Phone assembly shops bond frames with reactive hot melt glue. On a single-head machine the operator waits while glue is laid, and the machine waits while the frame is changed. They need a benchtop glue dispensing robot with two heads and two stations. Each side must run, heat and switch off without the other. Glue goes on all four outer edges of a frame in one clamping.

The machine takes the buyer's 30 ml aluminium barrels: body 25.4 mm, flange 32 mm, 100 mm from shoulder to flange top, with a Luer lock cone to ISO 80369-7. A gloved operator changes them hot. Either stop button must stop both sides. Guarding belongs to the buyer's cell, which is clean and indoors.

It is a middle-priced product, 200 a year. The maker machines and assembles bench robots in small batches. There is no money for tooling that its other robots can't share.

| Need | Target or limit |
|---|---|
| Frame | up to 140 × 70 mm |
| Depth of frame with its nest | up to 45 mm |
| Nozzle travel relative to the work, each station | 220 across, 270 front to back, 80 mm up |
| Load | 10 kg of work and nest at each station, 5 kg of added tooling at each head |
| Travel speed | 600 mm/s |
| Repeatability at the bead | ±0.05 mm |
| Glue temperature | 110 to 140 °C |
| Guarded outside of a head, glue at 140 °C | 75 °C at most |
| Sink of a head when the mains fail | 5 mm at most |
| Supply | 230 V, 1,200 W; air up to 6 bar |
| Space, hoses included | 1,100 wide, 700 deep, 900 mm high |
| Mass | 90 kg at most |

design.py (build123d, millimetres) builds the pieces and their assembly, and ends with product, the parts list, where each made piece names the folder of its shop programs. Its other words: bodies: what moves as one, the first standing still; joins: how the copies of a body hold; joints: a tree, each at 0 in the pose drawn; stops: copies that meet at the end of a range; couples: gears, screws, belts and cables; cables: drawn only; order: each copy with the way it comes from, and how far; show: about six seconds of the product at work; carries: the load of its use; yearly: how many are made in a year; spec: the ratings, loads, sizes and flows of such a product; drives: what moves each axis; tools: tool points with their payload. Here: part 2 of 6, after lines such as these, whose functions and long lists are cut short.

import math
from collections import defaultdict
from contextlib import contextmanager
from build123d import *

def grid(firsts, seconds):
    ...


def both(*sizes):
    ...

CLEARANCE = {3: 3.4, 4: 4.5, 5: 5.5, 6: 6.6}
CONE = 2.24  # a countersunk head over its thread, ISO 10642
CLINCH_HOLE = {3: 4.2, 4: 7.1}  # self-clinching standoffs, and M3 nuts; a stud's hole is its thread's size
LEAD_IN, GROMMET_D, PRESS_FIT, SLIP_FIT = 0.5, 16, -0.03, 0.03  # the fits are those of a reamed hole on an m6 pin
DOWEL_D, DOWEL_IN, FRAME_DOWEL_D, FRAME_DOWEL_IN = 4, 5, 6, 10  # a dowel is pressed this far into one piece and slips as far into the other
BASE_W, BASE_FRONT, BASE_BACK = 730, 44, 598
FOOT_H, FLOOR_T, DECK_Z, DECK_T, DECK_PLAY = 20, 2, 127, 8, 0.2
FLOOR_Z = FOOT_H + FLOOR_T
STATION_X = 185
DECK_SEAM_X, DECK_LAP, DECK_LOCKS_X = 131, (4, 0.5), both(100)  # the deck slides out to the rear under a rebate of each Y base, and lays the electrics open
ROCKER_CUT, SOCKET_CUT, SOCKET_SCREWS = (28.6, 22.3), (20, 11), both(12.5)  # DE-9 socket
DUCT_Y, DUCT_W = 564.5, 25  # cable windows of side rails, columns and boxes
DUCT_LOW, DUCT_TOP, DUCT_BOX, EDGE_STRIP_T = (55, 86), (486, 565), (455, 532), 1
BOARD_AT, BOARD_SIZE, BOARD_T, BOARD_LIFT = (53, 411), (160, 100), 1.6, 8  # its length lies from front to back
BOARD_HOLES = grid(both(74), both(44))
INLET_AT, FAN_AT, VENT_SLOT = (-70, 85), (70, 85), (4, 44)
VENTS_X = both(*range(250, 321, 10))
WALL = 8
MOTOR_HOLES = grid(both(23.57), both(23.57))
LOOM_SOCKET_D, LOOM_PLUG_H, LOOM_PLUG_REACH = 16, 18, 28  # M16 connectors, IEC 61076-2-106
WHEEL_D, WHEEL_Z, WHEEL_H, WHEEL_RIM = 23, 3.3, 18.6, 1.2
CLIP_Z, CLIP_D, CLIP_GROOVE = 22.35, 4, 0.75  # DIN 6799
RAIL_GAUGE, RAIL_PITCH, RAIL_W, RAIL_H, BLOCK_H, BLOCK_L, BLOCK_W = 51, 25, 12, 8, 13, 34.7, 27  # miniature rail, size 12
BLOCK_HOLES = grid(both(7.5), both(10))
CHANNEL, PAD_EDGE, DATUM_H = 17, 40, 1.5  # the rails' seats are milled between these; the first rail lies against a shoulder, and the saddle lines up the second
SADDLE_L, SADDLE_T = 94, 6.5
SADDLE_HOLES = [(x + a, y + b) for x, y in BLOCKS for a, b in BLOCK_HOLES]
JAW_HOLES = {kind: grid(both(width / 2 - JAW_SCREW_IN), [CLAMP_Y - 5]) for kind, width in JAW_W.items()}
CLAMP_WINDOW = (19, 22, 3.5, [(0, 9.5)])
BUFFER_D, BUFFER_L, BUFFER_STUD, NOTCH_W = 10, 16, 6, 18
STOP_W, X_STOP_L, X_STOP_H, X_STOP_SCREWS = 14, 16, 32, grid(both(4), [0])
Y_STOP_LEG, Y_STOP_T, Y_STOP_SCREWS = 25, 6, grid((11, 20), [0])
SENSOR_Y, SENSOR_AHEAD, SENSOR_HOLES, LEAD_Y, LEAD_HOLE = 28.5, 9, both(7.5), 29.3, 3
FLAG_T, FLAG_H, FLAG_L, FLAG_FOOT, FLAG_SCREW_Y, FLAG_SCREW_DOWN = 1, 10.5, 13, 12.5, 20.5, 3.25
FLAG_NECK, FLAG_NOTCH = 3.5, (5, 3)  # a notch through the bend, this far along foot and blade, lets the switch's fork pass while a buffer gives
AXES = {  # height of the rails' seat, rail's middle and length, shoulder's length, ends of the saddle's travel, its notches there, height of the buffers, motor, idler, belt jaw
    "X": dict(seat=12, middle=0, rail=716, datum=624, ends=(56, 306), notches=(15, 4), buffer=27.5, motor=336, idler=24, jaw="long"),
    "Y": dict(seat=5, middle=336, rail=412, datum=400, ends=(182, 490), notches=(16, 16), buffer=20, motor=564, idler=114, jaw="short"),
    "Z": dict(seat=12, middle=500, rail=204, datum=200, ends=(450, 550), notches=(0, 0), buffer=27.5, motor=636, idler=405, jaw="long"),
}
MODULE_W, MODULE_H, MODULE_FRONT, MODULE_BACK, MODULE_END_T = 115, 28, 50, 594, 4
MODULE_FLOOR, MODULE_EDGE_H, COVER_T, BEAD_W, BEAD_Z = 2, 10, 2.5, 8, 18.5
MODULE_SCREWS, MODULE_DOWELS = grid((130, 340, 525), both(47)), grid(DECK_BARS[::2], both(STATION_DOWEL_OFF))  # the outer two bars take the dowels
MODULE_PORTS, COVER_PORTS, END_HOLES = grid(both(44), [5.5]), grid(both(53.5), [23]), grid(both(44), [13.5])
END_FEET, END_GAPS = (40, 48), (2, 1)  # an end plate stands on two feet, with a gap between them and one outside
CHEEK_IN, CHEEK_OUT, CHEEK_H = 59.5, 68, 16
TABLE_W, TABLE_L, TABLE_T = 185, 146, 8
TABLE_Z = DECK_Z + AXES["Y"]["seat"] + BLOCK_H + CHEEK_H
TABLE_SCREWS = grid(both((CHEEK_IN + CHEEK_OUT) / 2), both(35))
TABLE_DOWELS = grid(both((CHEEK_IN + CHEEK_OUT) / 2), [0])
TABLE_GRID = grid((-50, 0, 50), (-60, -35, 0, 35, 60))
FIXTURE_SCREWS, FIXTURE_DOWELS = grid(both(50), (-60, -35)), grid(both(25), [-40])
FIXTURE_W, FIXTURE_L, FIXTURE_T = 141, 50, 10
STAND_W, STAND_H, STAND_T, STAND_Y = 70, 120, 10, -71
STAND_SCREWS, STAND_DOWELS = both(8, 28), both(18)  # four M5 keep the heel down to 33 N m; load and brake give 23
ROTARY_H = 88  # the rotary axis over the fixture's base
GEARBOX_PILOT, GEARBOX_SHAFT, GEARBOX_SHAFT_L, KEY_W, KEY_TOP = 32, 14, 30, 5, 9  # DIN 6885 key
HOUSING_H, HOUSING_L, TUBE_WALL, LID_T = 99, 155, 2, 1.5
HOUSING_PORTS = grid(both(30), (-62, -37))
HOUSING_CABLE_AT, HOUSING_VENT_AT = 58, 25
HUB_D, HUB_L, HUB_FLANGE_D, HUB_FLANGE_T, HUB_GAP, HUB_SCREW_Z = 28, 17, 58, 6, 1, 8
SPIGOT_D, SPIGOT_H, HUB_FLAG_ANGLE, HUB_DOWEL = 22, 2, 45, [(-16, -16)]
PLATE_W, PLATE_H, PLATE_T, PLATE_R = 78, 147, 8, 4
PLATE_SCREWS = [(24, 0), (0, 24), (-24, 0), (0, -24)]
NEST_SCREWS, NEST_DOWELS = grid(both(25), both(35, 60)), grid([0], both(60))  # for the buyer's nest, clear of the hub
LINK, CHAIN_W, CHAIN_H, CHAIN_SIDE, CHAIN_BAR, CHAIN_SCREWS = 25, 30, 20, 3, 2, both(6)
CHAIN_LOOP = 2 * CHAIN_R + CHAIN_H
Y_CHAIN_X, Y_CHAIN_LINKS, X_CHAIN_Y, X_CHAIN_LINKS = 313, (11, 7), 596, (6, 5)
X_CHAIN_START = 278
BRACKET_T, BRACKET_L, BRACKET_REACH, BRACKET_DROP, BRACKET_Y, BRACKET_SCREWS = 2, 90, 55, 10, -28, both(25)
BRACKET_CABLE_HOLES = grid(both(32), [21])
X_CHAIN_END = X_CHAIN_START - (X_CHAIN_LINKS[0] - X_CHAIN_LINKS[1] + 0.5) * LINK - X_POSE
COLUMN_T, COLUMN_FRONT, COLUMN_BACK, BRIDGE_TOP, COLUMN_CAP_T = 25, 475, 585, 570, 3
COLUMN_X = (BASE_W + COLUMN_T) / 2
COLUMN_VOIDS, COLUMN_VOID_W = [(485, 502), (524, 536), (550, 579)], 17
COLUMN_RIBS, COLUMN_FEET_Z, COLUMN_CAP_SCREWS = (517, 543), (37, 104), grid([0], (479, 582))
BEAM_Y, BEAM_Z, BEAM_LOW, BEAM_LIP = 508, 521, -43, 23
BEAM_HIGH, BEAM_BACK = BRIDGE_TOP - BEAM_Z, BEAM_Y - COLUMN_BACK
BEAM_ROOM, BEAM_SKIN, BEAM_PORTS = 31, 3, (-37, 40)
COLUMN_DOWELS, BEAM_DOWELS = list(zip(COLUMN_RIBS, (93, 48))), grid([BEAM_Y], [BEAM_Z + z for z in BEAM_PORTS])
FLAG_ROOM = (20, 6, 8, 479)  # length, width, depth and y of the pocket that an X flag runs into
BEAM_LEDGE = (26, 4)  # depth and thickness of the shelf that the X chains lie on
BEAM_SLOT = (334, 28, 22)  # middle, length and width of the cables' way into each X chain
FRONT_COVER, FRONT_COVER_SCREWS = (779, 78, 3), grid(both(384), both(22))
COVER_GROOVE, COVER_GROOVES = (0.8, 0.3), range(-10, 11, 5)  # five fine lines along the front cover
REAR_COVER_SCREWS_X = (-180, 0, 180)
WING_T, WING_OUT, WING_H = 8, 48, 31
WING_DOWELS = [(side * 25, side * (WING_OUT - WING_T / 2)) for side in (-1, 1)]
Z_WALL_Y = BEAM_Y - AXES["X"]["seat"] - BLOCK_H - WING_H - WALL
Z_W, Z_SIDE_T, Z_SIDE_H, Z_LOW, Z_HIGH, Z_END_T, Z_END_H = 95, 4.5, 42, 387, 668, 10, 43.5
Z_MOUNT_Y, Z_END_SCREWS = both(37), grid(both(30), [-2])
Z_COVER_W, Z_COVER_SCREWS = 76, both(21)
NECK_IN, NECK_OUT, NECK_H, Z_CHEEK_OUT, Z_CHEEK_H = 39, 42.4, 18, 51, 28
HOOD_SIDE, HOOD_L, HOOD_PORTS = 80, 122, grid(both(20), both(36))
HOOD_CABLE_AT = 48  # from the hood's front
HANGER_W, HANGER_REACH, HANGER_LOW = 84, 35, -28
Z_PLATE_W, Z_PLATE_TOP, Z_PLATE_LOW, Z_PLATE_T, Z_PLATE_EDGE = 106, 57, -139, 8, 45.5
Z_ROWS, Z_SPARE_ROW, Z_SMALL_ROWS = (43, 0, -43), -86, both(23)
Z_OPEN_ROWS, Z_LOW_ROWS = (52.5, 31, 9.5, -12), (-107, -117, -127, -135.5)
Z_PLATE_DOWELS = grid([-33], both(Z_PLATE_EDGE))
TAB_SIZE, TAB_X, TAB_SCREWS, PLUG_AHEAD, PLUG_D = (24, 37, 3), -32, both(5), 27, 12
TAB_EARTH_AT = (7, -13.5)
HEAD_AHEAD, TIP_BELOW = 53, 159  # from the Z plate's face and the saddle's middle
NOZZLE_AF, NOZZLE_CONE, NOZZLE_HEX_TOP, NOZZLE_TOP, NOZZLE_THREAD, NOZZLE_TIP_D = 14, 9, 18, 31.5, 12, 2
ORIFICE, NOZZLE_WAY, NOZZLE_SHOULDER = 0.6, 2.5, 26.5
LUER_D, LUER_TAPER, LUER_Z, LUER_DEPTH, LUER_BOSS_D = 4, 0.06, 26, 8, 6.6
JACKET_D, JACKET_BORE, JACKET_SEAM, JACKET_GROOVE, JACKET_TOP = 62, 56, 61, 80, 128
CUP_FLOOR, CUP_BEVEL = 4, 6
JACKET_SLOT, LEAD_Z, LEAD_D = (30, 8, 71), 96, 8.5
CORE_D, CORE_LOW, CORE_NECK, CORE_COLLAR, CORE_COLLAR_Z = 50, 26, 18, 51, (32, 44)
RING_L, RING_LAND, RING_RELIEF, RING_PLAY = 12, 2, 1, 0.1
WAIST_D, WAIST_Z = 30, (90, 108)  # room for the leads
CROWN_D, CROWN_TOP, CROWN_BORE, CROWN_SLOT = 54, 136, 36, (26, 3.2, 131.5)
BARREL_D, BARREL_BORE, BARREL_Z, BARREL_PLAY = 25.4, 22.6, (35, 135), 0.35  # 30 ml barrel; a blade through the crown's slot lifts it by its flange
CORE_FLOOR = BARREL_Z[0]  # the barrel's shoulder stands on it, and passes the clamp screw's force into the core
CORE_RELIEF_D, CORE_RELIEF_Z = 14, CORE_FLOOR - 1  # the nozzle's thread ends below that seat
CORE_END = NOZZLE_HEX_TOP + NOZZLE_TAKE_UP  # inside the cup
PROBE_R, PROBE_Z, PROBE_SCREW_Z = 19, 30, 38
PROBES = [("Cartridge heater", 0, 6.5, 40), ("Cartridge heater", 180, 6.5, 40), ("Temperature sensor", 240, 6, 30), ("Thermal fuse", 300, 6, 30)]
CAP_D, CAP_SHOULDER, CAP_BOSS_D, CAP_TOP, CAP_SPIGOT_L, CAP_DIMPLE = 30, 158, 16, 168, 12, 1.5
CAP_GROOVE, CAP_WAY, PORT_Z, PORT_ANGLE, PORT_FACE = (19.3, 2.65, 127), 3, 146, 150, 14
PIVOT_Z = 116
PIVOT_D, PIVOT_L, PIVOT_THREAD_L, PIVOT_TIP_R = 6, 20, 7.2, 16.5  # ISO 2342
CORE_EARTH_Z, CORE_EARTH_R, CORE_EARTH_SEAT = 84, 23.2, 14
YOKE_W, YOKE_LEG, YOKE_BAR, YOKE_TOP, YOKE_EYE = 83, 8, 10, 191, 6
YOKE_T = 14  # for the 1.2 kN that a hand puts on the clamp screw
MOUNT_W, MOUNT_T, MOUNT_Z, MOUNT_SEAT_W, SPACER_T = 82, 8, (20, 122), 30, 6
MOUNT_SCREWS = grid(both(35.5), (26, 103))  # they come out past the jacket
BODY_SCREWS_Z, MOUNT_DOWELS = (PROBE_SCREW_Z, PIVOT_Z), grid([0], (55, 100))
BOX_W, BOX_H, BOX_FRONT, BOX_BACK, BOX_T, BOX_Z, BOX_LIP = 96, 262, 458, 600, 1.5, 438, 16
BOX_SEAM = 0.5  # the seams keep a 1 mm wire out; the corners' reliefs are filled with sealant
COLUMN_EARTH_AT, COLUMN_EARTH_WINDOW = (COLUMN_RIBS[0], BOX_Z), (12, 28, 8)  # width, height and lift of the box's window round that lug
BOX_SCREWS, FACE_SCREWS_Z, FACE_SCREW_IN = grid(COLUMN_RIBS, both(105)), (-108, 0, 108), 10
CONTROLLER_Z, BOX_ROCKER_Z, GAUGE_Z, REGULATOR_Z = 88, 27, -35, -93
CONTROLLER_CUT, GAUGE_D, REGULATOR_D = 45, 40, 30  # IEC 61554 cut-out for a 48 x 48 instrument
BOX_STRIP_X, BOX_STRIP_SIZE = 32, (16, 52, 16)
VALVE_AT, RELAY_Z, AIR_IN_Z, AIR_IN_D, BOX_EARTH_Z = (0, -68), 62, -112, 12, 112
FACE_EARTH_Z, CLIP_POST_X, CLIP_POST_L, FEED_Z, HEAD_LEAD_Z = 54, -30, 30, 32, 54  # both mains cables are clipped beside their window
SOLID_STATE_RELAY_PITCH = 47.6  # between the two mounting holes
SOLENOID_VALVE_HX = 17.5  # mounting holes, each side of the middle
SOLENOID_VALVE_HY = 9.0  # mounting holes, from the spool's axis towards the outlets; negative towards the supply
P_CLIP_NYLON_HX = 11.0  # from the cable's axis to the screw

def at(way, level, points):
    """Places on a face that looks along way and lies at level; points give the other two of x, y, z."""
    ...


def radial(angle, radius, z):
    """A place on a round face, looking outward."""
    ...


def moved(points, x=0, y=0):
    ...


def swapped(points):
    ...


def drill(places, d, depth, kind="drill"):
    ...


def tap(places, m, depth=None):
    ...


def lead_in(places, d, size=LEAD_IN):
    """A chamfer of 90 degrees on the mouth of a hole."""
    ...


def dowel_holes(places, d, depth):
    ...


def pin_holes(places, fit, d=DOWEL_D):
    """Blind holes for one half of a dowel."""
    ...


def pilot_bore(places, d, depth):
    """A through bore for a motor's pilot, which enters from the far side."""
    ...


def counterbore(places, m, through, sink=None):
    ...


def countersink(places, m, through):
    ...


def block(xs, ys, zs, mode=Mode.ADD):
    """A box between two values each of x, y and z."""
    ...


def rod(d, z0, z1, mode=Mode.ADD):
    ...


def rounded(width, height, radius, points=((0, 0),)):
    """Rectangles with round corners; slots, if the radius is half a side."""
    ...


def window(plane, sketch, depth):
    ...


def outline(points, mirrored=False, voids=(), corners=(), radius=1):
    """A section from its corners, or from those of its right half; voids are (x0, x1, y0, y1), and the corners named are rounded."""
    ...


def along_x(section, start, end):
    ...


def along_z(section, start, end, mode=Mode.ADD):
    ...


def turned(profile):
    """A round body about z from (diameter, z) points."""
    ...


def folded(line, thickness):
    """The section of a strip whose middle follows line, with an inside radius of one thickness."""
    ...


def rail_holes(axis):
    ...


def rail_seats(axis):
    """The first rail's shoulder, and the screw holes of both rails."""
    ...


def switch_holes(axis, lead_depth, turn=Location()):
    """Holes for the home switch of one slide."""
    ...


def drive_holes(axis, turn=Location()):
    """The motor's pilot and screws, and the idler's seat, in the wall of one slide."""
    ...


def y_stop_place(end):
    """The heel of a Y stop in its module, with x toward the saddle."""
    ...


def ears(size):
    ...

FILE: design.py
def make_home_flag():
    """The foot lies on z = 0 round its screw; the blade stands up along z at +x."""
    blade = SENSOR_Y - FLAG_SCREW_Y
    with BuildPart() as flag:
        extrude(Plane.XZ.offset(-FLAG_SCREW_DOWN) * folded([(blade - FLAG_FOOT, FLAG_T / 2), (blade, FLAG_T / 2), (blade, FLAG_L)], FLAG_T), FLAG_H, dir=(0, -1, 0))
        block((blade - FLAG_NOTCH[0], blade + FLAG_T), (FLAG_SCREW_DOWN - FLAG_H, FLAG_SCREW_DOWN - FLAG_NECK), (0, FLAG_NOTCH[1]), Mode.SUBTRACT)
        drill(at("+Z", FLAG_T, [(0, 0)]), CLEARANCE[3], FLAG_T)
    return flag.part


def saddle_holes(axis):
    """Notches for the buffers, and holes for four blocks, the belt's jaw and the flag; the blocks' tops lie on z = 0."""
    for out, deep in zip((-1, 1), axis["notches"]):
        if deep:
            window(Plane.XY.offset(SADDLE_T), rounded(deep + 8, NOTCH_W, 3.5, [(out * (SADDLE_L + 8 - deep) / 2, 0)]), SADDLE_T)
    counterbore(at("+Z", SADDLE_T, SADDLE_HOLES), 3, SADDLE_T)
    countersink(at("+Z", SADDLE_T, JAW_HOLES[axis["jaw"]]), 3, SADDLE_T)
    tap(at("+X", SADDLE_L / 2, [(FLAG_SCREW_Y, SADDLE_T - FLAG_SCREW_DOWN)]), 3)


# ---------------------------------------------------------------- Y modules and rotary fixtures


def y_base_section():
    seat, half, (lap, lift) = AXES["Y"]["seat"], MODULE_W / 2, DECK_LAP
    return outline([(half - lap, 0), (half - lap, lift), (half, lift), (half, MODULE_EDGE_H), (PAD_EDGE + 0.5, MODULE_EDGE_H), (PAD_EDGE + 0.5, seat), (CHANNEL, seat), (CHANNEL, MODULE_FLOOR)],
                   True, corners=[(half, MODULE_EDGE_H)])


def make_y_base():
    y = AXES["Y"]
    with BuildPart() as base:
        along_x(y_base_section(), MODULE_FRONT, MODULE_BACK)
        rail_seats(y)
        switch_holes(y, y["seat"])
        counterbore(at("+Z", MODULE_EDGE_H, MODULE_SCREWS), 4, MODULE_EDGE_H)
        dowel_holes(at("+Z", MODULE_EDGE_H, MODULE_DOWELS), FRAME_DOWEL_D + SLIP_FIT, MODULE_EDGE_H)
        for end, wheel in enumerate((y["idler"] - WHEEL_D / 2 - 3, y["motor"] + WHEEL_D / 2 + 3)):  # wheels and stops stand on the plate below
            toe = (y_stop_place(end) * Pos(Y_STOP_LEG + 1, 0)).position.X
            window(Plane.XY.offset(MODULE_FLOOR), rounded(abs(toe - wheel), WHEEL_D + 5, 6, [((toe + wheel) / 2, 0)]), MODULE_FLOOR)
        for end, x in (("-X", MODULE_FRONT), ("+X", MODULE_BACK)):
            tap(at(end, x, MODULE_PORTS), 4)
    return base.part


def make_y_stop():
    """An angle with its heel at the origin."""
    with BuildPart() as stop:
        block((0, Y_STOP_LEG), both(STOP_W / 2), (0, Y_STOP_T))
        block((0, Y_STOP_T), both(STOP_W / 2), (0, Y_STOP_LEG))
        drill(at("-Z", 0, Y_STOP_SCREWS), CLEARANCE[4], Y_STOP_T)
        tap(at("-X", 0, [(0, AXES["Y"]["buffer"])]), 4, Y_STOP_T)
    return stop.part


def y_cover_section():
    half, under = MODULE_W / 2, MODULE_H - COVER_T
    return outline([(half - BEAD_W, under), (half - BEAD_W, BEAD_Z), (half, BEAD_Z), (half, MODULE_H)], True, corners=[(half, MODULE_H), (half, BEAD_Z)])


def make_y_cover():
    with BuildPart() as cover:
        along_x(y_cover_section(), MODULE_FRONT, MODULE_BACK)
        for end, x in (("-X", MODULE_FRONT), ("+X", MODULE_BACK)):
            tap(at(end, x, COVER_PORTS), 3)
    return cover.part


def make_y_end_plate():
    (inner, outer), (middle, side) = END_FEET, END_GAPS
    corners = [(MODULE_W / 2, side), (MODULE_W / 2, MODULE_H)]
    with BuildPart() as plate:
        along_x(outline([(inner, middle), (inner, 0), (outer, 0), (outer, side), *corners], True, corners=corners), 0, MODULE_END_T)
        drill(at("+X", MODULE_END_T, MODULE_PORTS + END_HOLES), CLEARANCE[4], MODULE_END_T)
        drill(at("+X", MODULE_END_T, COVER_PORTS), CLEARANCE[3], MODULE_END_T)
    return plate.part


def y_saddle_section():
    """Grooves clear the belt; the wings pass under the cover's beads."""
    groove, drop, wing = (7.6, 11), (41, 48), (-7, -1)
    return outline([(groove[0], 0), (groove[0], 1), (groove[1], 1), (groove[1], 0), (drop[0], 0), (drop[0], wing[0]), (CHEEK_IN, wing[0]), (CHEEK_IN, -10), (CHEEK_OUT, -10),
                    (CHEEK_OUT, CHEEK_H), (CHEEK_IN, CHEEK_H), (CHEEK_IN, wing[1]), (drop[1], wing[1]), (drop[1], SADDLE_T)], True)


def make_y_saddle():
    with BuildPart() as saddle:
        along_x(y_saddle_section(), -SADDLE_L / 2, SADDLE_L / 2)
        saddle_holes(AXES["Y"])
        window(Plane.XY.offset(SADDLE_T), rounded(*CLAMP_WINDOW), SADDLE_T)
        tap(at("+Z", CHEEK_H, swapped(TABLE_SCREWS)), 4)
        pin_holes(at("+Z", CHEEK_H, swapped(TABLE_DOWELS)), PRESS_FIT)
    return saddle.part


def make_table():
    with BuildPart() as table:
        along_z(rounded(TABLE_W, TABLE_L, 2), 0, TABLE_T)
        counterbore(at("+Z", TABLE_T, TABLE_SCREWS), 4, TABLE_T)
        tap(at("+Z", TABLE_T, TABLE_GRID), 4, TABLE_T)
        dowel_holes(at("+Z", TABLE_T, FIXTURE_DOWELS), DOWEL_D + PRESS_FIT, TABLE_T)
        pin_holes(at("-Z", 0, TABLE_DOWELS), SLIP_FIT)
        for edge, x in (("-X", -TABLE_W / 2), ("+X", TABLE_W / 2)):
            tap(at(edge, x, [(BRACKET_Y + y, TABLE_T / 2) for y in BRACKET_SCREWS]), 4)
    return table.part


def make_fixture_base():
    """In the table's x and y."""
    with BuildPart() as base:
        along_z(rounded(FIXTURE_W, FIXTURE_L, 1, [(0, (FIXTURE_L - TABLE_L) / 2)]), 0, FIXTURE_T)
        drill(at("+Z", FIXTURE_T, FIXTURE_SCREWS), CLEARANCE[4], FIXTURE_T)
        dowel_holes(at("-Z", 0, FIXTURE_DOWELS), DOWEL_D + SLIP_FIT, FIXTURE_T)
        counterbore(at("-Z", 0, grid(STAND_SCREWS, [STAND_Y + STAND_T / 2])), 5, FIXTURE_T)
        pin_holes(at("+Z", FIXTURE_T, grid(STAND_DOWELS, [STAND_Y + STAND_T / 2])), PRESS_FIT)
    return base.part


def make_stand():
    """About the rotary axis, y up, with its front on z = 0."""
    with BuildPart() as stand:
        along_z(rounded(STAND_W, STAND_H, 1, [(0, STAND_H / 2 - ROTARY_H)]), -STAND_T, 0)
        pilot_bore(at("+Z", 0, [(0, 0)]), GEARBOX_PILOT + 0.05, STAND_T)
        counterbore(at("+Z", 0, MOTOR_HOLES), 4, STAND_T)
        counterbore(at("+Z", 0, HOUSING_PORTS), 3, STAND_T, 4)
        tap(at("+Z", 0, [(0, -SENSOR_Y - y) for y in SENSOR_HOLES]), 3, STAND_T)
        drill(at("+Z", 0, [(0, -LEAD_Y)]), LEAD_HOLE, STAND_T)
        tap(at("-Y", -ROTARY_H, grid(STAND_SCREWS, [-STAND_T / 2])), 5, 16)
        pin_holes(at("-Y", -ROTARY_H, grid(STAND_DOWELS, [-STAND_T / 2])), SLIP_FIT)
    return stand.part


def tube_section(width, height, middle, ports):
    """A rectangular tube with a boss for each screw port."""
    with BuildSketch(mode=Mode.PRIVATE) as section:
        with Locations((0, middle)):
            RectangleRounded(width, height, 2)
            RectangleRounded(width - 2 * TUBE_WALL, height - 2 * TUBE_WALL, 1, mode=Mode.SUBTRACT)
        with Locations(*ports):
            RectangleRounded(7.5, 7.5, 0.5)
    return section.sketch


HOUSING_MIDDLE = STAND_H - ROTARY_H - HOUSING_H / 2


def rotary_housing_section():
    return tube_section(STAND_W, HOUSING_H, HOUSING_MIDDLE, HOUSING_PORTS)


def make_rotary_housing():
    with BuildPart() as housing:
        along_z(rotary_housing_section(), -HOUSING_L, 0)
        tap(at("+Z", 0, HOUSING_PORTS) + at("-Z", -HOUSING_L, HOUSING_PORTS), 3)
        drill(at("-Y", HOUSING_MIDDLE - HOUSING_H / 2, [(0, -HOUSING_CABLE_AT)]), LOOM_SOCKET_D + 0.25, TUBE_WALL)
        drill(at("-X", -STAND_W / 2, [(0, -HOUSING_VENT_AT)]) + at("+X", STAND_W / 2, [(0, -HOUSING_VENT_AT)]), 4.5, TUBE_WALL)
    return housing.part


def lid(width, height, middle, ports):
    with BuildPart() as plate:
        along_z(rounded(width, height, 2, [(0, middle)]), -LID_T, 0)
        drill(at("+Z", 0, ports), CLEARANCE[3], LID_T)
    return plate.part


def make_rotary_lid():
    return lid(STAND_W, HOUSING_H, HOUSING_MIDDLE, HOUSING_PORTS)


HUB_TOP = HUB_L + HUB_FLANGE_T
HUB_FLAG = Rot(0, 0, HUB_FLAG_ANGLE) * Pos(FLAG_SCREW_Y, 0, HUB_L) * Rot(180, 0, 0)


def hub_profile():
    bore, top = GEARBOX_SHAFT + 0.03, HUB_TOP + SPIGOT_H
    return [(bore + 1, 0), (HUB_D - 1, 0), (HUB_D, 0.5), (HUB_D, HUB_L), (HUB_FLANGE_D - 1, HUB_L), (HUB_FLANGE_D, HUB_L + 0.5), (HUB_FLANGE_D, HUB_TOP), (SPIGOT_D - 0.05, HUB_TOP),
            (SPIGOT_D - 0.05, top - 0.5), (SPIGOT_D - 1.05, top), (bore, top), (bore, 0.5)]


def make_hub():
    with BuildPart() as hub:
        turned(hub_profile())
        block((0, KEY_TOP + 0.3), both(KEY_W / 2 + 0.01), (0, HUB_TOP + SPIGOT_H), Mode.SUBTRACT)
        tap(at("+Z", HUB_TOP, PLATE_SCREWS), 4, HUB_FLANGE_T)
        tap([HUB_FLAG], 3, HUB_FLANGE_T)
        dowel_holes(at("+Z", HUB_TOP, HUB_DOWEL), DOWEL_D + PRESS_FIT, HUB_FLANGE_T)
        tap([radial(0, HUB_D / 2, HUB_SCREW_Z)], 4, HUB_D / 2 - KEY_TOP)
    return hub.part


def make_fixture_plate():
    with BuildPart() as plate:
        along_z(rounded(PLATE_W, PLATE_H, PLATE_R), 0, PLATE_T)
        counterbore(at("+Z", PLATE_T, PLATE_SCREWS), 4, PLATE_T, 4)
        drill(at("-Z", 0, [(0, 0)]), SPIGOT_D, SPIGOT_H + 0.5, "bore")
        lead_in(at("-Z", 0, [(0, 0)]), SPIGOT_D)
        pin_holes(at("-Z", 0, HUB_DOWEL), SLIP_FIT)
        tap(at("+Z", PLATE_T, NEST_SCREWS), 4, PLATE_T)
        dowel_holes(at("+Z", PLATE_T, NEST_DOWELS), DOWEL_D + SLIP_FIT, PLATE_T)
    return plate.part


Y_CHAIN_TOP = DECK_Z + CHAIN_LOOP - TABLE_Z
Y_CHAIN_OUT = Y_CHAIN_X - STATION_X - TABLE_W / 2


def make_chain_bracket():
    """Its upright leg lies on the table's edge at x = 0; z = 0 is the table's underside."""
    t = BRACKET_T
    with BuildPart() as bracket:
        extrude(Plane.XZ * folded([(t / 2, -BRACKET_DROP), (t / 2, Y_CHAIN_TOP + t / 2), (BRACKET_REACH, Y_CHAIN_TOP + t / 2)], t), BRACKET_L / 2, both=True)
        drill(at("+X", t, grid(BRACKET_SCREWS, [TABLE_T / 2])), CLEARANCE[4], t)
        drill(at("+X", t, BRACKET_CABLE_HOLES), GROMMET_D, t)
        drill(at("+Z", Y_CHAIN_TOP + t, [(Y_CHAIN_OUT + x, 0) for x in CHAIN_SCREWS]), CLEARANCE[3], t)
    return bracket.part


# ---------------------------------------------------------------- bridge


def column_section():
    corners = [(COLUMN_T / 2, COLUMN_FRONT), (COLUMN_T / 2, COLUMN_BACK)]
    return outline(corners, True, [(-COLUMN_VOID_W / 2, COLUMN_VOID_W / 2, *void) for void in COLUMN_VOIDS], corners)


COLUMN_BOLTS = grid(COLUMN_RIBS, COLUMN_FEET_Z), grid(COLUMN_RIBS, [BEAM_Z + z for z in BEAM_PORTS])


def column(side):
    (out, inward), face, skin = ("+X", "-X")[::side], side * COLUMN_T / 2, (COLUMN_T - COLUMN_VOID_W) / 2
    with BuildPart() as post:
        along_z(column_section(), FLOOR_Z, BRIDGE_TOP - COLUMN_CAP_T)
        counterbore(at(out, face, COLUMN_BOLTS[0] + COLUMN_BOLTS[1]), 6, COLUMN_T)
        pin_holes(at(inward, -face, COLUMN_DOWELS + BEAM_DOWELS), SLIP_FIT, FRAME_DOWEL_D)
        tap(at(out, face, moved(BOX_SCREWS, 0, BOX_Z) + [COLUMN_EARTH_AT]) + at(inward, -face, [(BEAM_Y - AXES["X"]["buffer"], BEAM_Z)]), 4)
        length, width, depth, y = FLAG_ROOM
        window(Plane.YZ.offset(-face), rounded(length, width, width / 2, [(y, BEAM_Z + side * SENSOR_Y)]), -side * depth)
        tap(at("+Z", BRIDGE_TOP - COLUMN_CAP_T, COLUMN_CAP_SCREWS) + at("-Z", FLOOR_Z, COLUMN_CAP_SCREWS), 3, 9)
        tap(at("-Y", COLUMN_FRONT, [(x - side * COLUMN_X, BEAM_Z + z) for x, z in FRONT_COVER_SCREWS if x * side > 0]), 3, COLUMN_VOIDS[0][0] - COLUMN_FRONT)
        for x, (z0, z1) in ((-face, DUCT_LOW), (-face, DUCT_TOP), (face, DUCT_BOX)):
            window(Plane.YZ.offset(x), rounded(DUCT_W, z1 - z0, 6, [(DUCT_Y, (z0 + z1) / 2)]), math.copysign(skin, x))
    return post.part


def make_column_left():
    return column(-1)


def make_column_right():
    return column(1)


def make_column_cap():
    with BuildPart() as cap:
        along_z(rounded(COLUMN_T, COLUMN_BACK - COLUMN_FRONT, 1, [(0, (COLUMN_FRONT + COLUMN_BACK) / 2)]), 0, COLUMN_CAP_T)
        drill(at("+Z", COLUMN_CAP_T, COLUMN_CAP_SCREWS), CLEARANCE[3], COLUMN_CAP_T)
    return cap.part


def beam_section():
    """Rail seats and lips toward the front, a channel for the motors between two pairs of closed cells behind."""
    seat, low, high, skin = AXES["X"]["seat"], BEAM_LOW, BEAM_HIGH, BEAM_SKIN
    edge, under = BEAM_BACK - BEAM_LEDGE[0], BEAM_HIGH - BEAM_LEDGE[1]
    points = [(low, BEAM_BACK), (-BEAM_ROOM, BEAM_BACK), (-BEAM_ROOM, -WALL), (BEAM_ROOM, -WALL), (BEAM_ROOM, BEAM_BACK), (under, BEAM_BACK), (under, edge), (high, edge), (high, BEAM_LIP),
              (high - skin, BEAM_LIP), (high - skin, seat), (CHANNEL, seat), (CHANNEL, 0), (-CHANNEL, 0), (-CHANNEL, seat), (-PAD_EDGE - 0.5, seat), (-PAD_EDGE - 0.5, BEAM_LIP), (low, BEAM_LIP)]
    voids = [(a, b, BEAM_Y - y1, BEAM_Y - y0) for a, b in ((low + skin, -BEAM_ROOM - skin), (BEAM_ROOM + skin, high - skin)) for y0, y1 in COLUMN_VOIDS[1:]]
    return outline(points, False, voids, [(low, BEAM_BACK), (high, edge), (high, BEAM_LIP), (low, BEAM_LIP)])


X_CHAIN_SCREWS = [(x, BEAM_Y - X_CHAIN_Y + k) for x in both(X_CHAIN_START - LINK / 2) for k in CHAIN_SCREWS]


def make_beam():
    """y is up and z toward the front."""
    x = AXES["X"]
    with BuildPart() as beam:
        along_x(beam_section(), -BASE_W / 2, BASE_W / 2)
        rail_seats(x)
        drill(at("+Z", 0, X_STOP_SCREWS), CLEARANCE[4], WALL)
        for turn in (Rot(0, 0, 0), Rot(0, 0, 180)):
            switch_holes(x, x["seat"] + WALL, turn)
            drive_holes(x, turn)
        for end, face in (("-X", -BASE_W / 2), ("+X", BASE_W / 2)):
            tap(at(end, face, grid(BEAM_PORTS, [BEAM_Y - y for y in COLUMN_RIBS])), 6)
            pin_holes(at(end, face, grid(BEAM_PORTS, [0])), PRESS_FIT, FRAME_DOWEL_D)
        tap(at("-Z", BEAM_BACK, grid(REAR_COVER_SCREWS_X, BEAM_PORTS)), 3, COLUMN_BACK - COLUMN_VOIDS[2][1] + 1)
        tap(at("+Y", BEAM_HIGH, X_CHAIN_SCREWS), 3, BEAM_LEDGE[1])
        window(Plane.XZ.offset(-BEAM_HIGH), rounded(*BEAM_SLOT[1:], 6, grid(both(BEAM_SLOT[0]), [BEAM_Y - DUCT_Y])), -BEAM_SKIN)
    return beam.part


def make_x_stop():
    """Stands between the two idlers, with a buffer on each side."""
    with BuildPart() as stop:
        block(both(X_STOP_L / 2), both(STOP_W / 2), (0, X_STOP_H))
        tap(at("+X", X_STOP_L / 2, [(0, AXES["X"]["buffer"])]), 4, X_STOP_L)
        tap(at("-Z", 0, X_STOP_SCREWS), 4)
    return stop.part

def make_front_cover():
    length, height, t = FRONT_COVER
    with BuildPart() as cover:
        along_z(rounded(length, height, 1), 0, t)
        drill(at("+Z", t, FRONT_COVER_SCREWS), CLEARANCE[3], t)
        with Locations(*[(0, y, t) for y in COVER_GROOVES]):
            Box(length, COVER_GROOVE[0], 2 * COVER_GROOVE[1], mode=Mode.SUBTRACT)
    return cover.part


def make_rear_cover():
    top = BEAM_HIGH - BEAM_LEDGE[1] - 0.5
    with BuildPart() as cover:
        along_z(rounded(BASE_W, top - BEAM_LOW, 1, [(0, (top + BEAM_LOW) / 2)]), -LID_T, 0)
        drill(at("+Z", 0, grid(REAR_COVER_SCREWS_X, BEAM_PORTS)), CLEARANCE[3], LID_T)
        window(Plane.XY, rounded(*VENT_SLOT, VENT_SLOT[0] / 2, grid(VENTS_X, [0])), LID_T)
    return cover.part


def x_saddle_section():
    return outline([(WING_OUT, 0), (WING_OUT, WING_H), (WING_OUT - WING_T, WING_H), (WING_OUT - WING_T, SADDLE_T)], True, corners=[(WING_OUT, 0)])


WING_SCREWS = grid(Z_MOUNT_Y, both(WING_OUT - WING_T / 2))


def make_x_saddle():
    with BuildPart() as saddle:
        along_x(x_saddle_section(), -SADDLE_L / 2, SADDLE_L / 2)
        saddle_holes(AXES["X"])
        tap(at("+Z", WING_H, WING_SCREWS), 4)
        pin_holes(at("+Z", WING_H, WING_DOWELS), PRESS_FIT)
    return saddle.part


# ---------------------------------------------------------------- Z units: x is up and z toward the front


def z_base_section():
    half, seat = Z_W / 2, AXES["Z"]["seat"]
    return outline([(half, -WALL), (half, Z_SIDE_H), (half - Z_SIDE_T, Z_SIDE_H), (half - Z_SIDE_T, seat), (CHANNEL, seat), (CHANNEL, 0)], True, corners=[(half, -WALL), (half, Z_SIDE_H)])


Z_BASE_SCREWS = moved(swapped(WING_SCREWS), BEAM_Z)
HOOD_SCREWS = moved(HOOD_PORTS, AXES["Z"]["motor"])


def make_z_base():
    z = AXES["Z"]
    with BuildPart() as base:
        along_x(z_base_section(), Z_LOW, Z_HIGH)
        rail_seats(z)
        switch_holes(z, z["seat"] + WALL)
        drive_holes(z)
        pin_holes(at("-Z", -WALL, [(BEAM_Z + up, -along) for along, up in WING_DOWELS]), SLIP_FIT)
        counterbore(at("+Z", z["seat"], Z_BASE_SCREWS), 4, z["seat"] + WALL, z["seat"])
        counterbore(at("+Z", z["seat"], HOOD_SCREWS), 3, z["seat"] + WALL, 10)
        tap(at("-X", Z_LOW, Z_END_SCREWS) + at("+X", Z_HIGH, Z_END_SCREWS), 4, 10)
    return base.part


def make_z_end_plate():
    with BuildPart() as plate:
        along_x(rounded(Z_W, Z_END_H + WALL, 1, [(0, (Z_END_H - WALL) / 2)]), 0, Z_END_T)
        counterbore(at("+X", Z_END_T, Z_END_SCREWS), 4, Z_END_T)
        tap(at("+X", Z_END_T, [(0, AXES["Z"]["buffer"])]), 4, Z_END_T)
        tap(at("+Z", Z_END_H, grid([Z_END_T / 2], Z_COVER_SCREWS)), 3)
    return plate.part


Z_COVER_HOLES = grid((Z_LOW - Z_END_T / 2, Z_HIGH + Z_END_T / 2), Z_COVER_SCREWS)


def make_z_cover():
    with BuildPart() as cover:
        along_z(rounded(Z_HIGH - Z_LOW + 2 * Z_END_T, Z_COVER_W, 1, [((Z_LOW + Z_HIGH) / 2, 0)]), 0, COVER_T)
        drill(at("+Z", COVER_T, Z_COVER_HOLES), CLEARANCE[3], COVER_T)
    return cover.part


def z_saddle_section():
    return outline([(NECK_OUT, 0), (NECK_OUT, NECK_H), (Z_CHEEK_OUT, NECK_H), (Z_CHEEK_OUT, Z_CHEEK_H), (NECK_IN, Z_CHEEK_H), (NECK_IN, SADDLE_T)], True)


def make_z_saddle():
    with BuildPart() as saddle:
        along_x(z_saddle_section(), -SADDLE_L / 2, SADDLE_L / 2)
        saddle_holes(AXES["Z"])
        pin_holes(at("+Z", Z_CHEEK_H, Z_PLATE_DOWELS), PRESS_FIT)
        tap(at("+Z", Z_CHEEK_H, grid(Z_ROWS, both(Z_PLATE_EDGE))), 4, Z_CHEEK_H - NECK_H)
        tap(at("+Z", Z_CHEEK_H, grid(Z_SMALL_ROWS, both(Z_PLATE_EDGE))), 3, Z_CHEEK_H - NECK_H)
    return saddle.part


def hood_section():
    return tube_section(HOOD_SIDE, HOOD_SIDE, 0, HOOD_PORTS)


def make_hood():
    half = HOOD_SIDE / 2
    with BuildPart() as hood:
        along_z(hood_section(), -HOOD_L, 0)
        tap(at("+Z", 0, HOOD_PORTS) + at("-Z", -HOOD_L, HOOD_PORTS), 3)
        drill(at("-Y", -half, [(0, -HOOD_CABLE_AT)]), LOOM_SOCKET_D + 0.25, TUBE_WALL)
    return hood.part


def make_hood_lid():
    return lid(HOOD_SIDE, HOOD_SIDE, 0, HOOD_PORTS)


HANGER_TOP = BRIDGE_TOP + CHAIN_LOOP - CHAIN_H - AXES["Z"]["motor"]
HANGER_HOLES = [(y, Z_WALL_Y + WALL + HOOD_L + LID_T - X_CHAIN_Y + k) for y in both(X_CHAIN_END) for k in CHAIN_SCREWS]


def make_chain_hanger():
    """Lies on the hood's lid at z = 0, and carries the moving end of an X chain."""
    t = BRACKET_T
    with BuildPart() as hanger:
        extrude(Plane.XZ * folded([(HANGER_LOW, -t / 2), (HANGER_TOP - t / 2, -t / 2), (HANGER_TOP - t / 2, -HANGER_REACH)], t), HANGER_W / 2, both=True)
        drill(at("+Z", 0, HOOD_PORTS[:2]), CLEARANCE[3], t)
        drill(at("+X", HANGER_TOP, HANGER_HOLES), CLEARANCE[3], t)
    return hanger.part


def z_plate(rows):
    with BuildPart() as plate:
        along_z(rounded(Z_PLATE_TOP - Z_PLATE_LOW, Z_PLATE_W, 2, [((Z_PLATE_TOP + Z_PLATE_LOW) / 2, 0)]), 0, Z_PLATE_T)
        counterbore(at("+Z", Z_PLATE_T, grid(rows, both(Z_PLATE_EDGE))), 4, Z_PLATE_T)
        tap(at("+Z", Z_PLATE_T, moved(swapped(MOUNT_SCREWS), -TIP_BELOW)), 4, Z_PLATE_T)
        pin_holes(at("+Z", Z_PLATE_T, moved(swapped(MOUNT_DOWELS), -TIP_BELOW)), PRESS_FIT)
        pin_holes(at("-Z", 0, Z_PLATE_DOWELS), SLIP_FIT)
        tap(at("+X", Z_PLATE_TOP, [(y - TAB_X, Z_PLATE_T / 2) for y in TAB_SCREWS]), 3)
    return plate.part


def make_z_plate_right():
    return z_plate((*Z_ROWS, Z_SPARE_ROW))


def make_z_plate_left():
    with BuildPart() as plate:
        add(z_plate(Z_ROWS[:2]))
        counterbore(at("+Z", Z_PLATE_T, grid(Z_SMALL_ROWS, both(Z_PLATE_EDGE))), 3, Z_PLATE_T)
        tap(at("+Z", Z_PLATE_T, grid(Z_OPEN_ROWS, both(Z_PLATE_EDGE)) + grid(Z_LOW_ROWS, [Z_PLATE_EDGE + 1.5])), 4, Z_PLATE_T)
    return plate.part


def make_plug_tab():
    """Its rear edge is y = 0."""
    width, length, t = TAB_SIZE
    with BuildPart() as tab:
        along_z(rounded(width, length, 2, [(0, -length / 2)]), 0, t)
        drill(at("+Z", t, grid(TAB_SCREWS, [-Z_PLATE_T / 2]) + [TAB_EARTH_AT]), CLEARANCE[3], t)
        drill(at("+Z", t, [(0, -PLUG_AHEAD)]), PLUG_D + 0.2, t)
    return tab.part


# ---------------------------------------------------------------- heads

MOUNT_BACK = HEAD_AHEAD - SPACER_T
BODY_SCREW_SINK = 9.5


def head_mount_section():
    with BuildSketch(mode=Mode.PRIVATE) as section:
        add(outline([(MOUNT_W / 2, MOUNT_BACK), (MOUNT_W / 2, MOUNT_BACK - MOUNT_T), (MOUNT_SEAT_W / 2, MOUNT_BACK - MOUNT_T), (MOUNT_SEAT_W / 2, JACKET_D / 2 - 6)], True))
        Circle(JACKET_D / 2, mode=Mode.SUBTRACT)
    return section.sketch


def make_head_mount():
    with BuildPart() as mount:
        along_z(head_mount_section(), *MOUNT_Z)
        counterbore(at("-Y", MOUNT_BACK - MOUNT_T, MOUNT_SCREWS), 4, MOUNT_T)
        counterbore(at("+Y", MOUNT_BACK, grid([0], BODY_SCREWS_Z)), 4, MOUNT_BACK - JACKET_D / 2 + 1, BODY_SCREW_SINK)
        pin_holes(at("+Y", MOUNT_BACK, MOUNT_DOWELS), SLIP_FIT)
    return mount.part


def make_head_spacer():
    with BuildPart() as spacer:
        extrude(Plane.XZ * rounded(MOUNT_W, MOUNT_Z[1] - MOUNT_Z[0], 2, [(0, sum(MOUNT_Z) / 2)]), SPACER_T, dir=(0, 1, 0))
        drill(at("-Y", 0, MOUNT_SCREWS + MOUNT_DOWELS), CLEARANCE[4], SPACER_T)
    return spacer.part


def core_profile():
    bore, (c0, c1), (w0, w1) = BARREL_D + BARREL_PLAY, CORE_COLLAR_Z, WAIST_Z
    return [(NOZZLE_THREAD, CORE_END), (CORE_NECK - 1, CORE_END), (CORE_NECK, CORE_END + 0.5), (CORE_NECK, CORE_LOW), (CORE_D, CORE_LOW), (CORE_D, c0 - 3), (CORE_COLLAR, c0), (CORE_COLLAR, c1),
            (CORE_D, c1), (CORE_D, w0), (WAIST_D, w0), (WAIST_D, w1), (CORE_COLLAR, w1), (CORE_COLLAR, PIVOT_Z + RING_L / 2), (CROWN_D, PIVOT_Z + RING_L / 2), (CROWN_D, CROWN_TOP - 1), (CROWN_D - 2, CROWN_TOP),
            (CROWN_BORE, CROWN_TOP), (CROWN_BORE, JACKET_TOP), (bore + 2, JACKET_TOP), (bore, JACKET_TOP - 1), (bore, CORE_FLOOR),
            (CORE_RELIEF_D, CORE_FLOOR), (CORE_RELIEF_D, CORE_RELIEF_Z), (NOZZLE_THREAD, CORE_RELIEF_Z)]


def front_slot(size, radius, depth):
    window(Plane.XZ.offset(radius), rounded(size[0], size[1], size[1] / 2, [(0, size[2])]), depth)


def make_heater_core():
    seat = PIVOT_TIP_R + PIVOT_THREAD_L
    with BuildPart() as core:
        turned(core_profile())
        for _, angle, d, _ in PROBES:
            drill([Rot(0, 0, angle) * Pos(PROBE_R, 0, CORE_LOW) * Rot(180, 0, 0)], d + 0.03, WAIST_Z[0] - CORE_LOW, "ream")
            tap([radial(angle, CORE_COLLAR / 2, PROBE_SCREW_Z)], 3, CORE_COLLAR / 2 - PROBE_R)
        tap([radial(90, CORE_COLLAR / 2, z) for z in BODY_SCREWS_Z], 4, 10.5)
        drill([radial(angle, CORE_COLLAR / 2, PIVOT_Z) for angle in (0, 180)], PIVOT_D + 0.05, CORE_COLLAR / 2 - seat)  # the pivots' shanks bear here
        tap([radial(angle, seat, PIVOT_Z) for angle in (0, 180)], PIVOT_D, seat - BARREL_D / 2 + 1)
        drill([radial(270, CORE_D / 2, CORE_EARTH_Z)], CORE_EARTH_SEAT, CORE_D / 2 - CORE_EARTH_R, "counterbore")
        tap([radial(270, CORE_EARTH_R, CORE_EARTH_Z)], 3)
        front_slot(CROWN_SLOT, CROWN_D / 2, 15)
    return core.part


def ring_profile():
    bore, d, half = CORE_COLLAR + RING_PLAY, JACKET_BORE - RING_PLAY, RING_L / 2
    waist, land = d - 2 * RING_RELIEF, half - RING_LAND
    return [(bore, -half), (d - 0.6, -half), (d, 0.3 - half), (d, -land), (waist, -land), (waist, land), (d, land), (d, half - 0.3), (d - 0.6, half), (bore + 1, half), (bore, half - 0.5)]


def make_insulating_ring():
    with BuildPart() as ring:
        turned(ring_profile())
        drill([radial(90, JACKET_BORE / 2, 0)], CLEARANCE[4], 4)
        drill([radial(angle, JACKET_BORE / 2, 0) for angle in (0, 180)], CLEARANCE[PIVOT_D], 4)
    return ring.part


def jacket_profile():
    d, z = JACKET_D, JACKET_GROOVE
    return [(JACKET_BORE, JACKET_SEAM), (d - 1, JACKET_SEAM), (d, JACKET_SEAM + 0.5), (d, z - 0.35), (d - 0.8, z - 0.35), (d - 0.8, z + 0.35), (d, z + 0.35), (d, JACKET_TOP - 1), (d - 2, JACKET_TOP),
            (JACKET_BORE + 1, JACKET_TOP), (JACKET_BORE, JACKET_TOP - 0.5)]


def make_jacket():
    with BuildPart() as jacket:
        turned(jacket_profile())
        front_slot(JACKET_SLOT, JACKET_D / 2, 10)
        drill([radial(90, JACKET_D / 2, BODY_SCREWS_Z[1])], CLEARANCE[4], 5)
        drill([radial(0, JACKET_D / 2, PIVOT_Z)], CLEARANCE[PIVOT_D], 5)
        drill([radial(180, JACKET_D / 2, LEAD_Z)], LEAD_D, 5)
        way, top = CLEARANCE[PIVOT_D], JACKET_TOP + 4  # a slot behind the yoke's leg lets the jacket slide past the lead of a wired core
        window(Plane.YZ.offset(-JACKET_D / 2), rounded(way, top - LEAD_Z, way / 2, [(0, (top + LEAD_Z) / 2)]), -4)
    return jacket.part


def cup_profile():
    d, low = JACKET_D, NOZZLE_HEX_TOP + 0.5
    return [(CORE_NECK + 0.5, low), (d - 3 * CUP_BEVEL, low), (d, low + CUP_BEVEL), (d, JACKET_SEAM - 0.5), (d - 1, JACKET_SEAM), (JACKET_BORE + 1, JACKET_SEAM), (JACKET_BORE, JACKET_SEAM - 0.5),
            (JACKET_BORE, CORE_COLLAR_Z[0]), (JACKET_BORE - 2, CORE_COLLAR_Z[0]), (JACKET_BORE - 2, low + CUP_FLOOR + 2), (JACKET_BORE - 12, low + CUP_FLOOR), (CORE_NECK + 0.5, low + CUP_FLOOR)]


def make_jacket_cup():
    with BuildPart() as cup:
        turned(cup_profile())
        drill([radial(90, JACKET_D / 2, BODY_SCREWS_Z[0])], CLEARANCE[4], 5)
    return cup.part


NOZZLE_D = 16


def luer(z):
    """The cone's diameter and height at z."""
    return LUER_D + LUER_TAPER * (z - LUER_Z), z


def nozzle_profile():
    m, point, mouth, floor = NOZZLE_THREAD, 0.3 * NOZZLE_WAY, luer(NOZZLE_TOP - LEAD_IN), NOZZLE_TOP - LUER_DEPTH
    return [(ORIFICE, 0), (NOZZLE_TIP_D, 0), (NOZZLE_D, NOZZLE_CONE), (NOZZLE_D, NOZZLE_HEX_TOP), (m - 1.4, NOZZLE_HEX_TOP), (m - 1.4, NOZZLE_HEX_TOP + 2), (m, NOZZLE_HEX_TOP + 2), (m, NOZZLE_SHOULDER - 0.5),
            (m - 1, NOZZLE_SHOULDER), (LUER_BOSS_D, NOZZLE_SHOULDER), (LUER_BOSS_D, NOZZLE_TOP - 0.3), (LUER_BOSS_D - 0.6, NOZZLE_TOP), (mouth[0] + 2 * LEAD_IN, NOZZLE_TOP), mouth, luer(floor),
            (NOZZLE_WAY, floor - 0.4), (NOZZLE_WAY, 2.5 + point), (ORIFICE, 2.5 + 0.3 * ORIFICE)]


def make_nozzle():
    with BuildPart() as nozzle:
        turned(nozzle_profile())
        with BuildSketch():
            RegularPolygon(NOZZLE_AF / 2, 6, major_radius=False)
        extrude(amount=NOZZLE_TOP, mode=Mode.INTERSECT)
    return nozzle.part


def air_cap_profile():
    spigot, seat, (groove, width, z) = BARREL_BORE - 0.2, BARREL_Z[1], CAP_GROOVE
    low = seat - CAP_SPIGOT_L
    return [(0, low), (spigot - 1.2, low), (spigot, low + 1.5), (spigot, z), (groove, z), (groove, z + width), (spigot, z + width), (spigot, seat), (CAP_D, seat), (CAP_D, CAP_SHOULDER - 1), (CAP_D - 2, CAP_SHOULDER),
            (CAP_BOSS_D, CAP_SHOULDER), (CAP_BOSS_D, CAP_TOP - 1), (CAP_BOSS_D - 2, CAP_TOP), (0, CAP_TOP)]


def make_air_cap():
    low = BARREL_Z[1] - CAP_SPIGOT_L
    with BuildPart() as cap:
        turned(air_cap_profile())
        drill(at("+Z", CAP_TOP, [(0, 0)]), 5.5, CAP_DIMPLE, "counterbore")
        drill(at("-Z", low, [(0, 0)]), CAP_WAY, PORT_Z + 3 - low)
        drill([radial(0, CAP_D / 2, PORT_Z)], 10, CAP_D / 2 - PORT_FACE, "counterbore")
        tap([radial(0, PORT_FACE, PORT_Z)], 5, 8)
        drill([radial(0, PORT_FACE, PORT_Z)], 2, PORT_FACE)
    return cap.part


def make_yoke():
    half, inner, eye, low, under = YOKE_W / 2, YOKE_W / 2 - YOKE_LEG, JACKET_D / 2 + 0.3, PIVOT_Z - YOKE_EYE, YOKE_TOP - YOKE_BAR
    points = [(half, YOKE_TOP), (half, low), (eye, low), (eye, PIVOT_Z + YOKE_EYE), (inner, PIVOT_Z + 2 * YOKE_EYE), (inner, under)]
    with BuildPart() as yoke:
        extrude(Plane.XZ * outline(points, True, corners=[points[0], points[4], points[5]], radius=4), YOKE_T / 2, both=True)
        tap(at("+Z", YOKE_TOP, [(0, 0)]), 5, YOKE_BAR)
        drill(at("-X", -half, [(0, PIVOT_Z)]) + at("+X", half, [(0, PIVOT_Z)]), PIVOT_D + SLIP_FIT, half - eye, "ream")
    return yoke.part


# ---------------------------------------------------------------- heat and air boxes

BOX_REAR = BOX_BACK - 2 * BOX_T  # the rear wall's inner face
VALVE_STUDS = [(VALVE_AT[0] - SOLENOID_VALVE_HY, VALVE_AT[1] + z) for z in both(SOLENOID_VALVE_HX)]
RELAY_STUDS = [(0, RELAY_Z + z) for z in both(SOLID_STATE_RELAY_PITCH / 2)]
BOX_WINDOW = (DUCT_W, DUCT_BOX[1] - DUCT_BOX[0])


def strip_studs(side):
    return moved(ears(BOX_STRIP_SIZE), side * BOX_STRIP_X, RELAY_Z)


def clip_posts(side):
    return grid([side * CLIP_POST_X], (FEED_Z - P_CLIP_NYLON_HX, HEAD_LEAD_Z + P_CLIP_NYLON_HX))


def rear_screws(side):
    return grid([side * (BOX_W / 2 - FACE_SCREW_IN)], FACE_SCREWS_Z)


def box_window(grown, middle=(0, 0)):
    return rounded(BOX_WINDOW[0] + 2 * grown, BOX_WINDOW[1] + 2 * grown, 6 + grown, [middle])


def box_body(side):
    """The wall on the column, with top, bottom and rear folded from it."""
    t, half, high = BOX_T, BOX_W / 2, BOX_H / 2
    wall, edge, front, flat = side * (t / 2 - half), side * (half - t - BOX_SEAM), BOX_FRONT + t + BOX_SEAM, BOX_REAR - t - 1.5
    with BuildPart() as body:
        extrude(Plane.XZ.offset(-front) * folded([(edge, high - t / 2), (wall, high - t / 2), (wall, t / 2 - high), (edge, t / 2 - high)], t), flat - front, dir=(0, 1, 0))
        root, rear_edge = side * (2 * t + BOX_SEAM - half), side * (half - 2 * t - 0.2)
        along_z(folded([(wall, flat - 5), (wall, BOX_REAR + t / 2), (rear_edge, BOX_REAR + t / 2)], t), 2 * t + 1.5 - high, high - 2 * t - 1.5)
        block((root, rear_edge), (BOX_REAR, BOX_REAR + t), both(high - t - BOX_SEAM))  # beyond the bends, top and bottom lap the rear wall
        for end in (-1, 1):
            block((root, edge), (flat, BOX_REAR + t - BOX_SEAM), (end * (high - t), end * high))
        inward = "-X" if side > 0 else "+X"
        drill(at(inward, -side * half, BOX_SCREWS), CLEARANCE[4], t)
        drill(at(inward, -side * half, grid([BOX_FRONT + FACE_SCREW_IN], FACE_SCREWS_Z)), CLEARANCE[3], t)
        window(Plane.YZ.offset(-side * half), box_window(EDGE_STRIP_T, (DUCT_Y, sum(DUCT_BOX) / 2 - BOX_Z)), -side * t)
        window(Plane.YZ.offset(-side * half), rounded(*COLUMN_EARTH_WINDOW[:2], 3, [(COLUMN_EARTH_AT[0], COLUMN_EARTH_WINDOW[2])]), -side * t)
        drill(at("-Y", BOX_REAR, VALVE_STUDS + strip_studs(side)), 3, t)
        drill(at("-Y", BOX_REAR, RELAY_STUDS + [(0, BOX_EARTH_Z)]), 4, t)
        drill(at("-Y", BOX_REAR, rear_screws(side)), CLINCH_HOLE[3], t)
        drill(at("-Y", BOX_REAR, clip_posts(side)), CLINCH_HOLE[4], t)
        drill(at("-Y", BOX_REAR, [(0, AIR_IN_Z)]), AIR_IN_D + 0.2, t)
    return body.part


def make_box_body_left():
    return box_body(-1)


def make_box_body_right():
    return box_body(1)


def box_face(side):
    """Front and outer side, with a lip at each end."""
    t, half, high = BOX_T, BOX_W / 2, BOX_H / 2
    lip, outer, front, back = side * (1.5 * t - half), side * (half - t / 2), BOX_FRONT + t / 2, BOX_BACK - t / 2
    with BuildPart() as face:
        along_z(folded([(lip + side * 1.5 * t, front), (outer, front), (outer, back), (side * (half - BOX_LIP), back)], t), -high, high)
        along_z(folded([(lip, BOX_FRONT + BOX_LIP), (lip, front), (0, front)], t), 5 - high, high - 5)
        panel = Plane.XZ.offset(-BOX_FRONT)
        window(panel, rounded(CONTROLLER_CUT, CONTROLLER_CUT, 0.3, [(0, CONTROLLER_Z)]), t)
        window(panel, rounded(*ROCKER_CUT, 0.8, [(0, BOX_ROCKER_Z)]), t)
        drill(at("-Y", BOX_FRONT, [(0, GAUGE_Z)]), GAUGE_D + 0.4, t)
        drill(at("-Y", BOX_FRONT, [(0, REGULATOR_Z)]), REGULATOR_D + 0.4, t)
        for heights, d in ((FACE_SCREWS_Z, CLINCH_HOLE[3]), ([FACE_EARTH_Z], 4)):
            drill(at("-X" if side > 0 else "+X", side * (t - half), grid([BOX_FRONT + FACE_SCREW_IN], heights)), d, t)
        drill(at("+Y", BOX_BACK, rear_screws(side)), CLEARANCE[3], t)
    return face.part


def make_box_face_left():
    return box_face(-1)


def make_box_face_right():
    return box_face(1)


def make_motion_board():
    with BuildPart() as board:
        along_z(rounded(*BOARD_SIZE, 2), 0, BOARD_T)
        drill(at("+Z", BOARD_T, BOARD_HOLES), 3.2, BOARD_T)
    return board.part


# ---------------------------------------------------------------- bought parts

KEY = {"ISO4762": {3: 2.5, 4: 3, 5: 4, 6: 5}, "ISO7380": {3: 2, 4: 2.5, 5: 3, 6: 4}, "ISO10642": {3: 2, 4: 2.5, 5: 3}, "ISO4026": {3: 1.5, 4: 2}}


def hexagon(across):
    with BuildSketch(mode=Mode.PRIVATE) as sketch:
        RegularPolygon(across / 2, 6, major_radius=False)
    return sketch.sketch


def make_screw(standard, m, length):
    tip = [(0, -length), (0.78 * m, -length), (m, 0.12 * m - length)]
    top = {"ISO4762": m, "ISO7380": 0.55 * m}.get(standard, 0)
    with BuildPart() as screw:
        if standard == "ISO4762":
            head = {3: 5.5, 4: 7, 5: 8.5, 6: 10}[m]
            turned(tip + [(m, 0), (head, 0), (head, 0.9 * m), (head - 0.2 * m, m), (0, m)])
        elif standard == "ISO7380":
            head = {3: 5.7, 4: 7.6, 5: 9.5, 6: 10.5}[m]
            turned(tip + [(m, 0), (head, 0), (head, 0.15 * top), (0.9 * head, 0.45 * top), (0.68 * head, 0.8 * top), (0.45 * head, top), (0, top)])
        elif standard == "ISO10642":
            turned(tip + [(m, -(CONE - 1) * m / 2), (CONE * m, 0), (0, 0)])
        else:
            turned(tip + [(m, 0), (0, 0)])
        along_z(hexagon(KEY[standard][m]), top - 0.42 * m, top, Mode.SUBTRACT)
    return screw.part


def make_nut(m, across, height):
    with BuildPart() as nut:
        along_z(hexagon(across), 0, height)
        rod(m, 0, height, Mode.SUBTRACT)
    return nut.part


def make_lock_nut(m, across, height, over_all):
    with BuildPart() as nut:
        along_z(hexagon(across), 0, height)
        turned([(0, height), (0.94 * across, height), (0.8 * across, over_all), (0, over_all)])  # the nylon ring's collar
        rod(m, 0, over_all, Mode.SUBTRACT)
    return nut.part


def make_clinch_nut():
    with BuildPart() as nut:
        turned([(3, -0.9), (CLINCH_HOLE[3], -0.9), (CLINCH_HOLE[3], 0), (6.3, 0), (6.3, 1.5), (3, 1.5)])
    return nut.part


def make_stud(m, length):
    with BuildPart() as stud:
        turned([(0, 0), (m, 0), (m, length - 0.12 * m), (0.78 * m, length), (0, length)])
    return stud.part


def make_pin(d, length):
    with BuildPart() as pin:
        turned([(0, 0), (0.9 * d, 0), (d, 0.2 * d), (d, length - 0.1 * d), (0.8 * d, length), (0, length)])
    return pin.part


def make_yoke_pivot():
    """The thread's tip is z = 0."""
    with BuildPart() as pivot:
        turned([(0, 0), (PIVOT_D - 1.4, 0), (PIVOT_D, 0.7), (PIVOT_D, PIVOT_L), (0, PIVOT_L)])
        block(both(0.5), both(PIVOT_D), (PIVOT_L - 1.8, PIVOT_L), Mode.SUBTRACT)
    return pivot.part


def make_ring(outer, bore, height):
    with BuildPart() as ring:
        rod(outer, 0, height)
        if bore:
            rod(bore, 0, height, Mode.SUBTRACT)
    return ring.part


def make_e_clip():
    with BuildPart() as clip:
        rod(9, 0, 0.7)
        rod(CLIP_D, 0, 0.7, Mode.SUBTRACT)
        block((0, 5), both(1.67), (0, 0.7), Mode.SUBTRACT)
    return clip.part


def make_o_ring(bore, cord):
    with BuildPart() as ring:
        Torus((bore + cord) / 2, cord / 2)
    return ring.part


def rail_section(play=0):
    w, n = RAIL_W / 2 + play, RAIL_W / 2 - 1 + play
    return outline([(w, -play), (w, 3.6), (n, 4.6), (n, 5.4), (w, 6.4), (w, RAIL_H + play)], True)


def make_rail(axis):
    with BuildPart() as rail:
        along_x(rail_section(), -axis["rail"] / 2, axis["rail"] / 2)
        counterbore(at("+Z", RAIL_H, [(x - axis["middle"], 0) for x in rail_holes(axis)]), 3, RAIL_H, 4.5)
    return rail.part


def make_ball_block():
    with BuildPart() as carriage:
        block(both(10.85), both(BLOCK_W / 2), (3, BLOCK_H))
        block(both(BLOCK_L / 2), both(BLOCK_W / 2 - 0.4), (3, BLOCK_H - 0.5))  # end caps with wipers
        extrude(Plane.YZ * rail_section(0.08), BLOCK_L, both=True, mode=Mode.SUBTRACT)
        tap(at("+Z", BLOCK_H, BLOCK_HOLES), 3, 3.5)
    return carriage.part
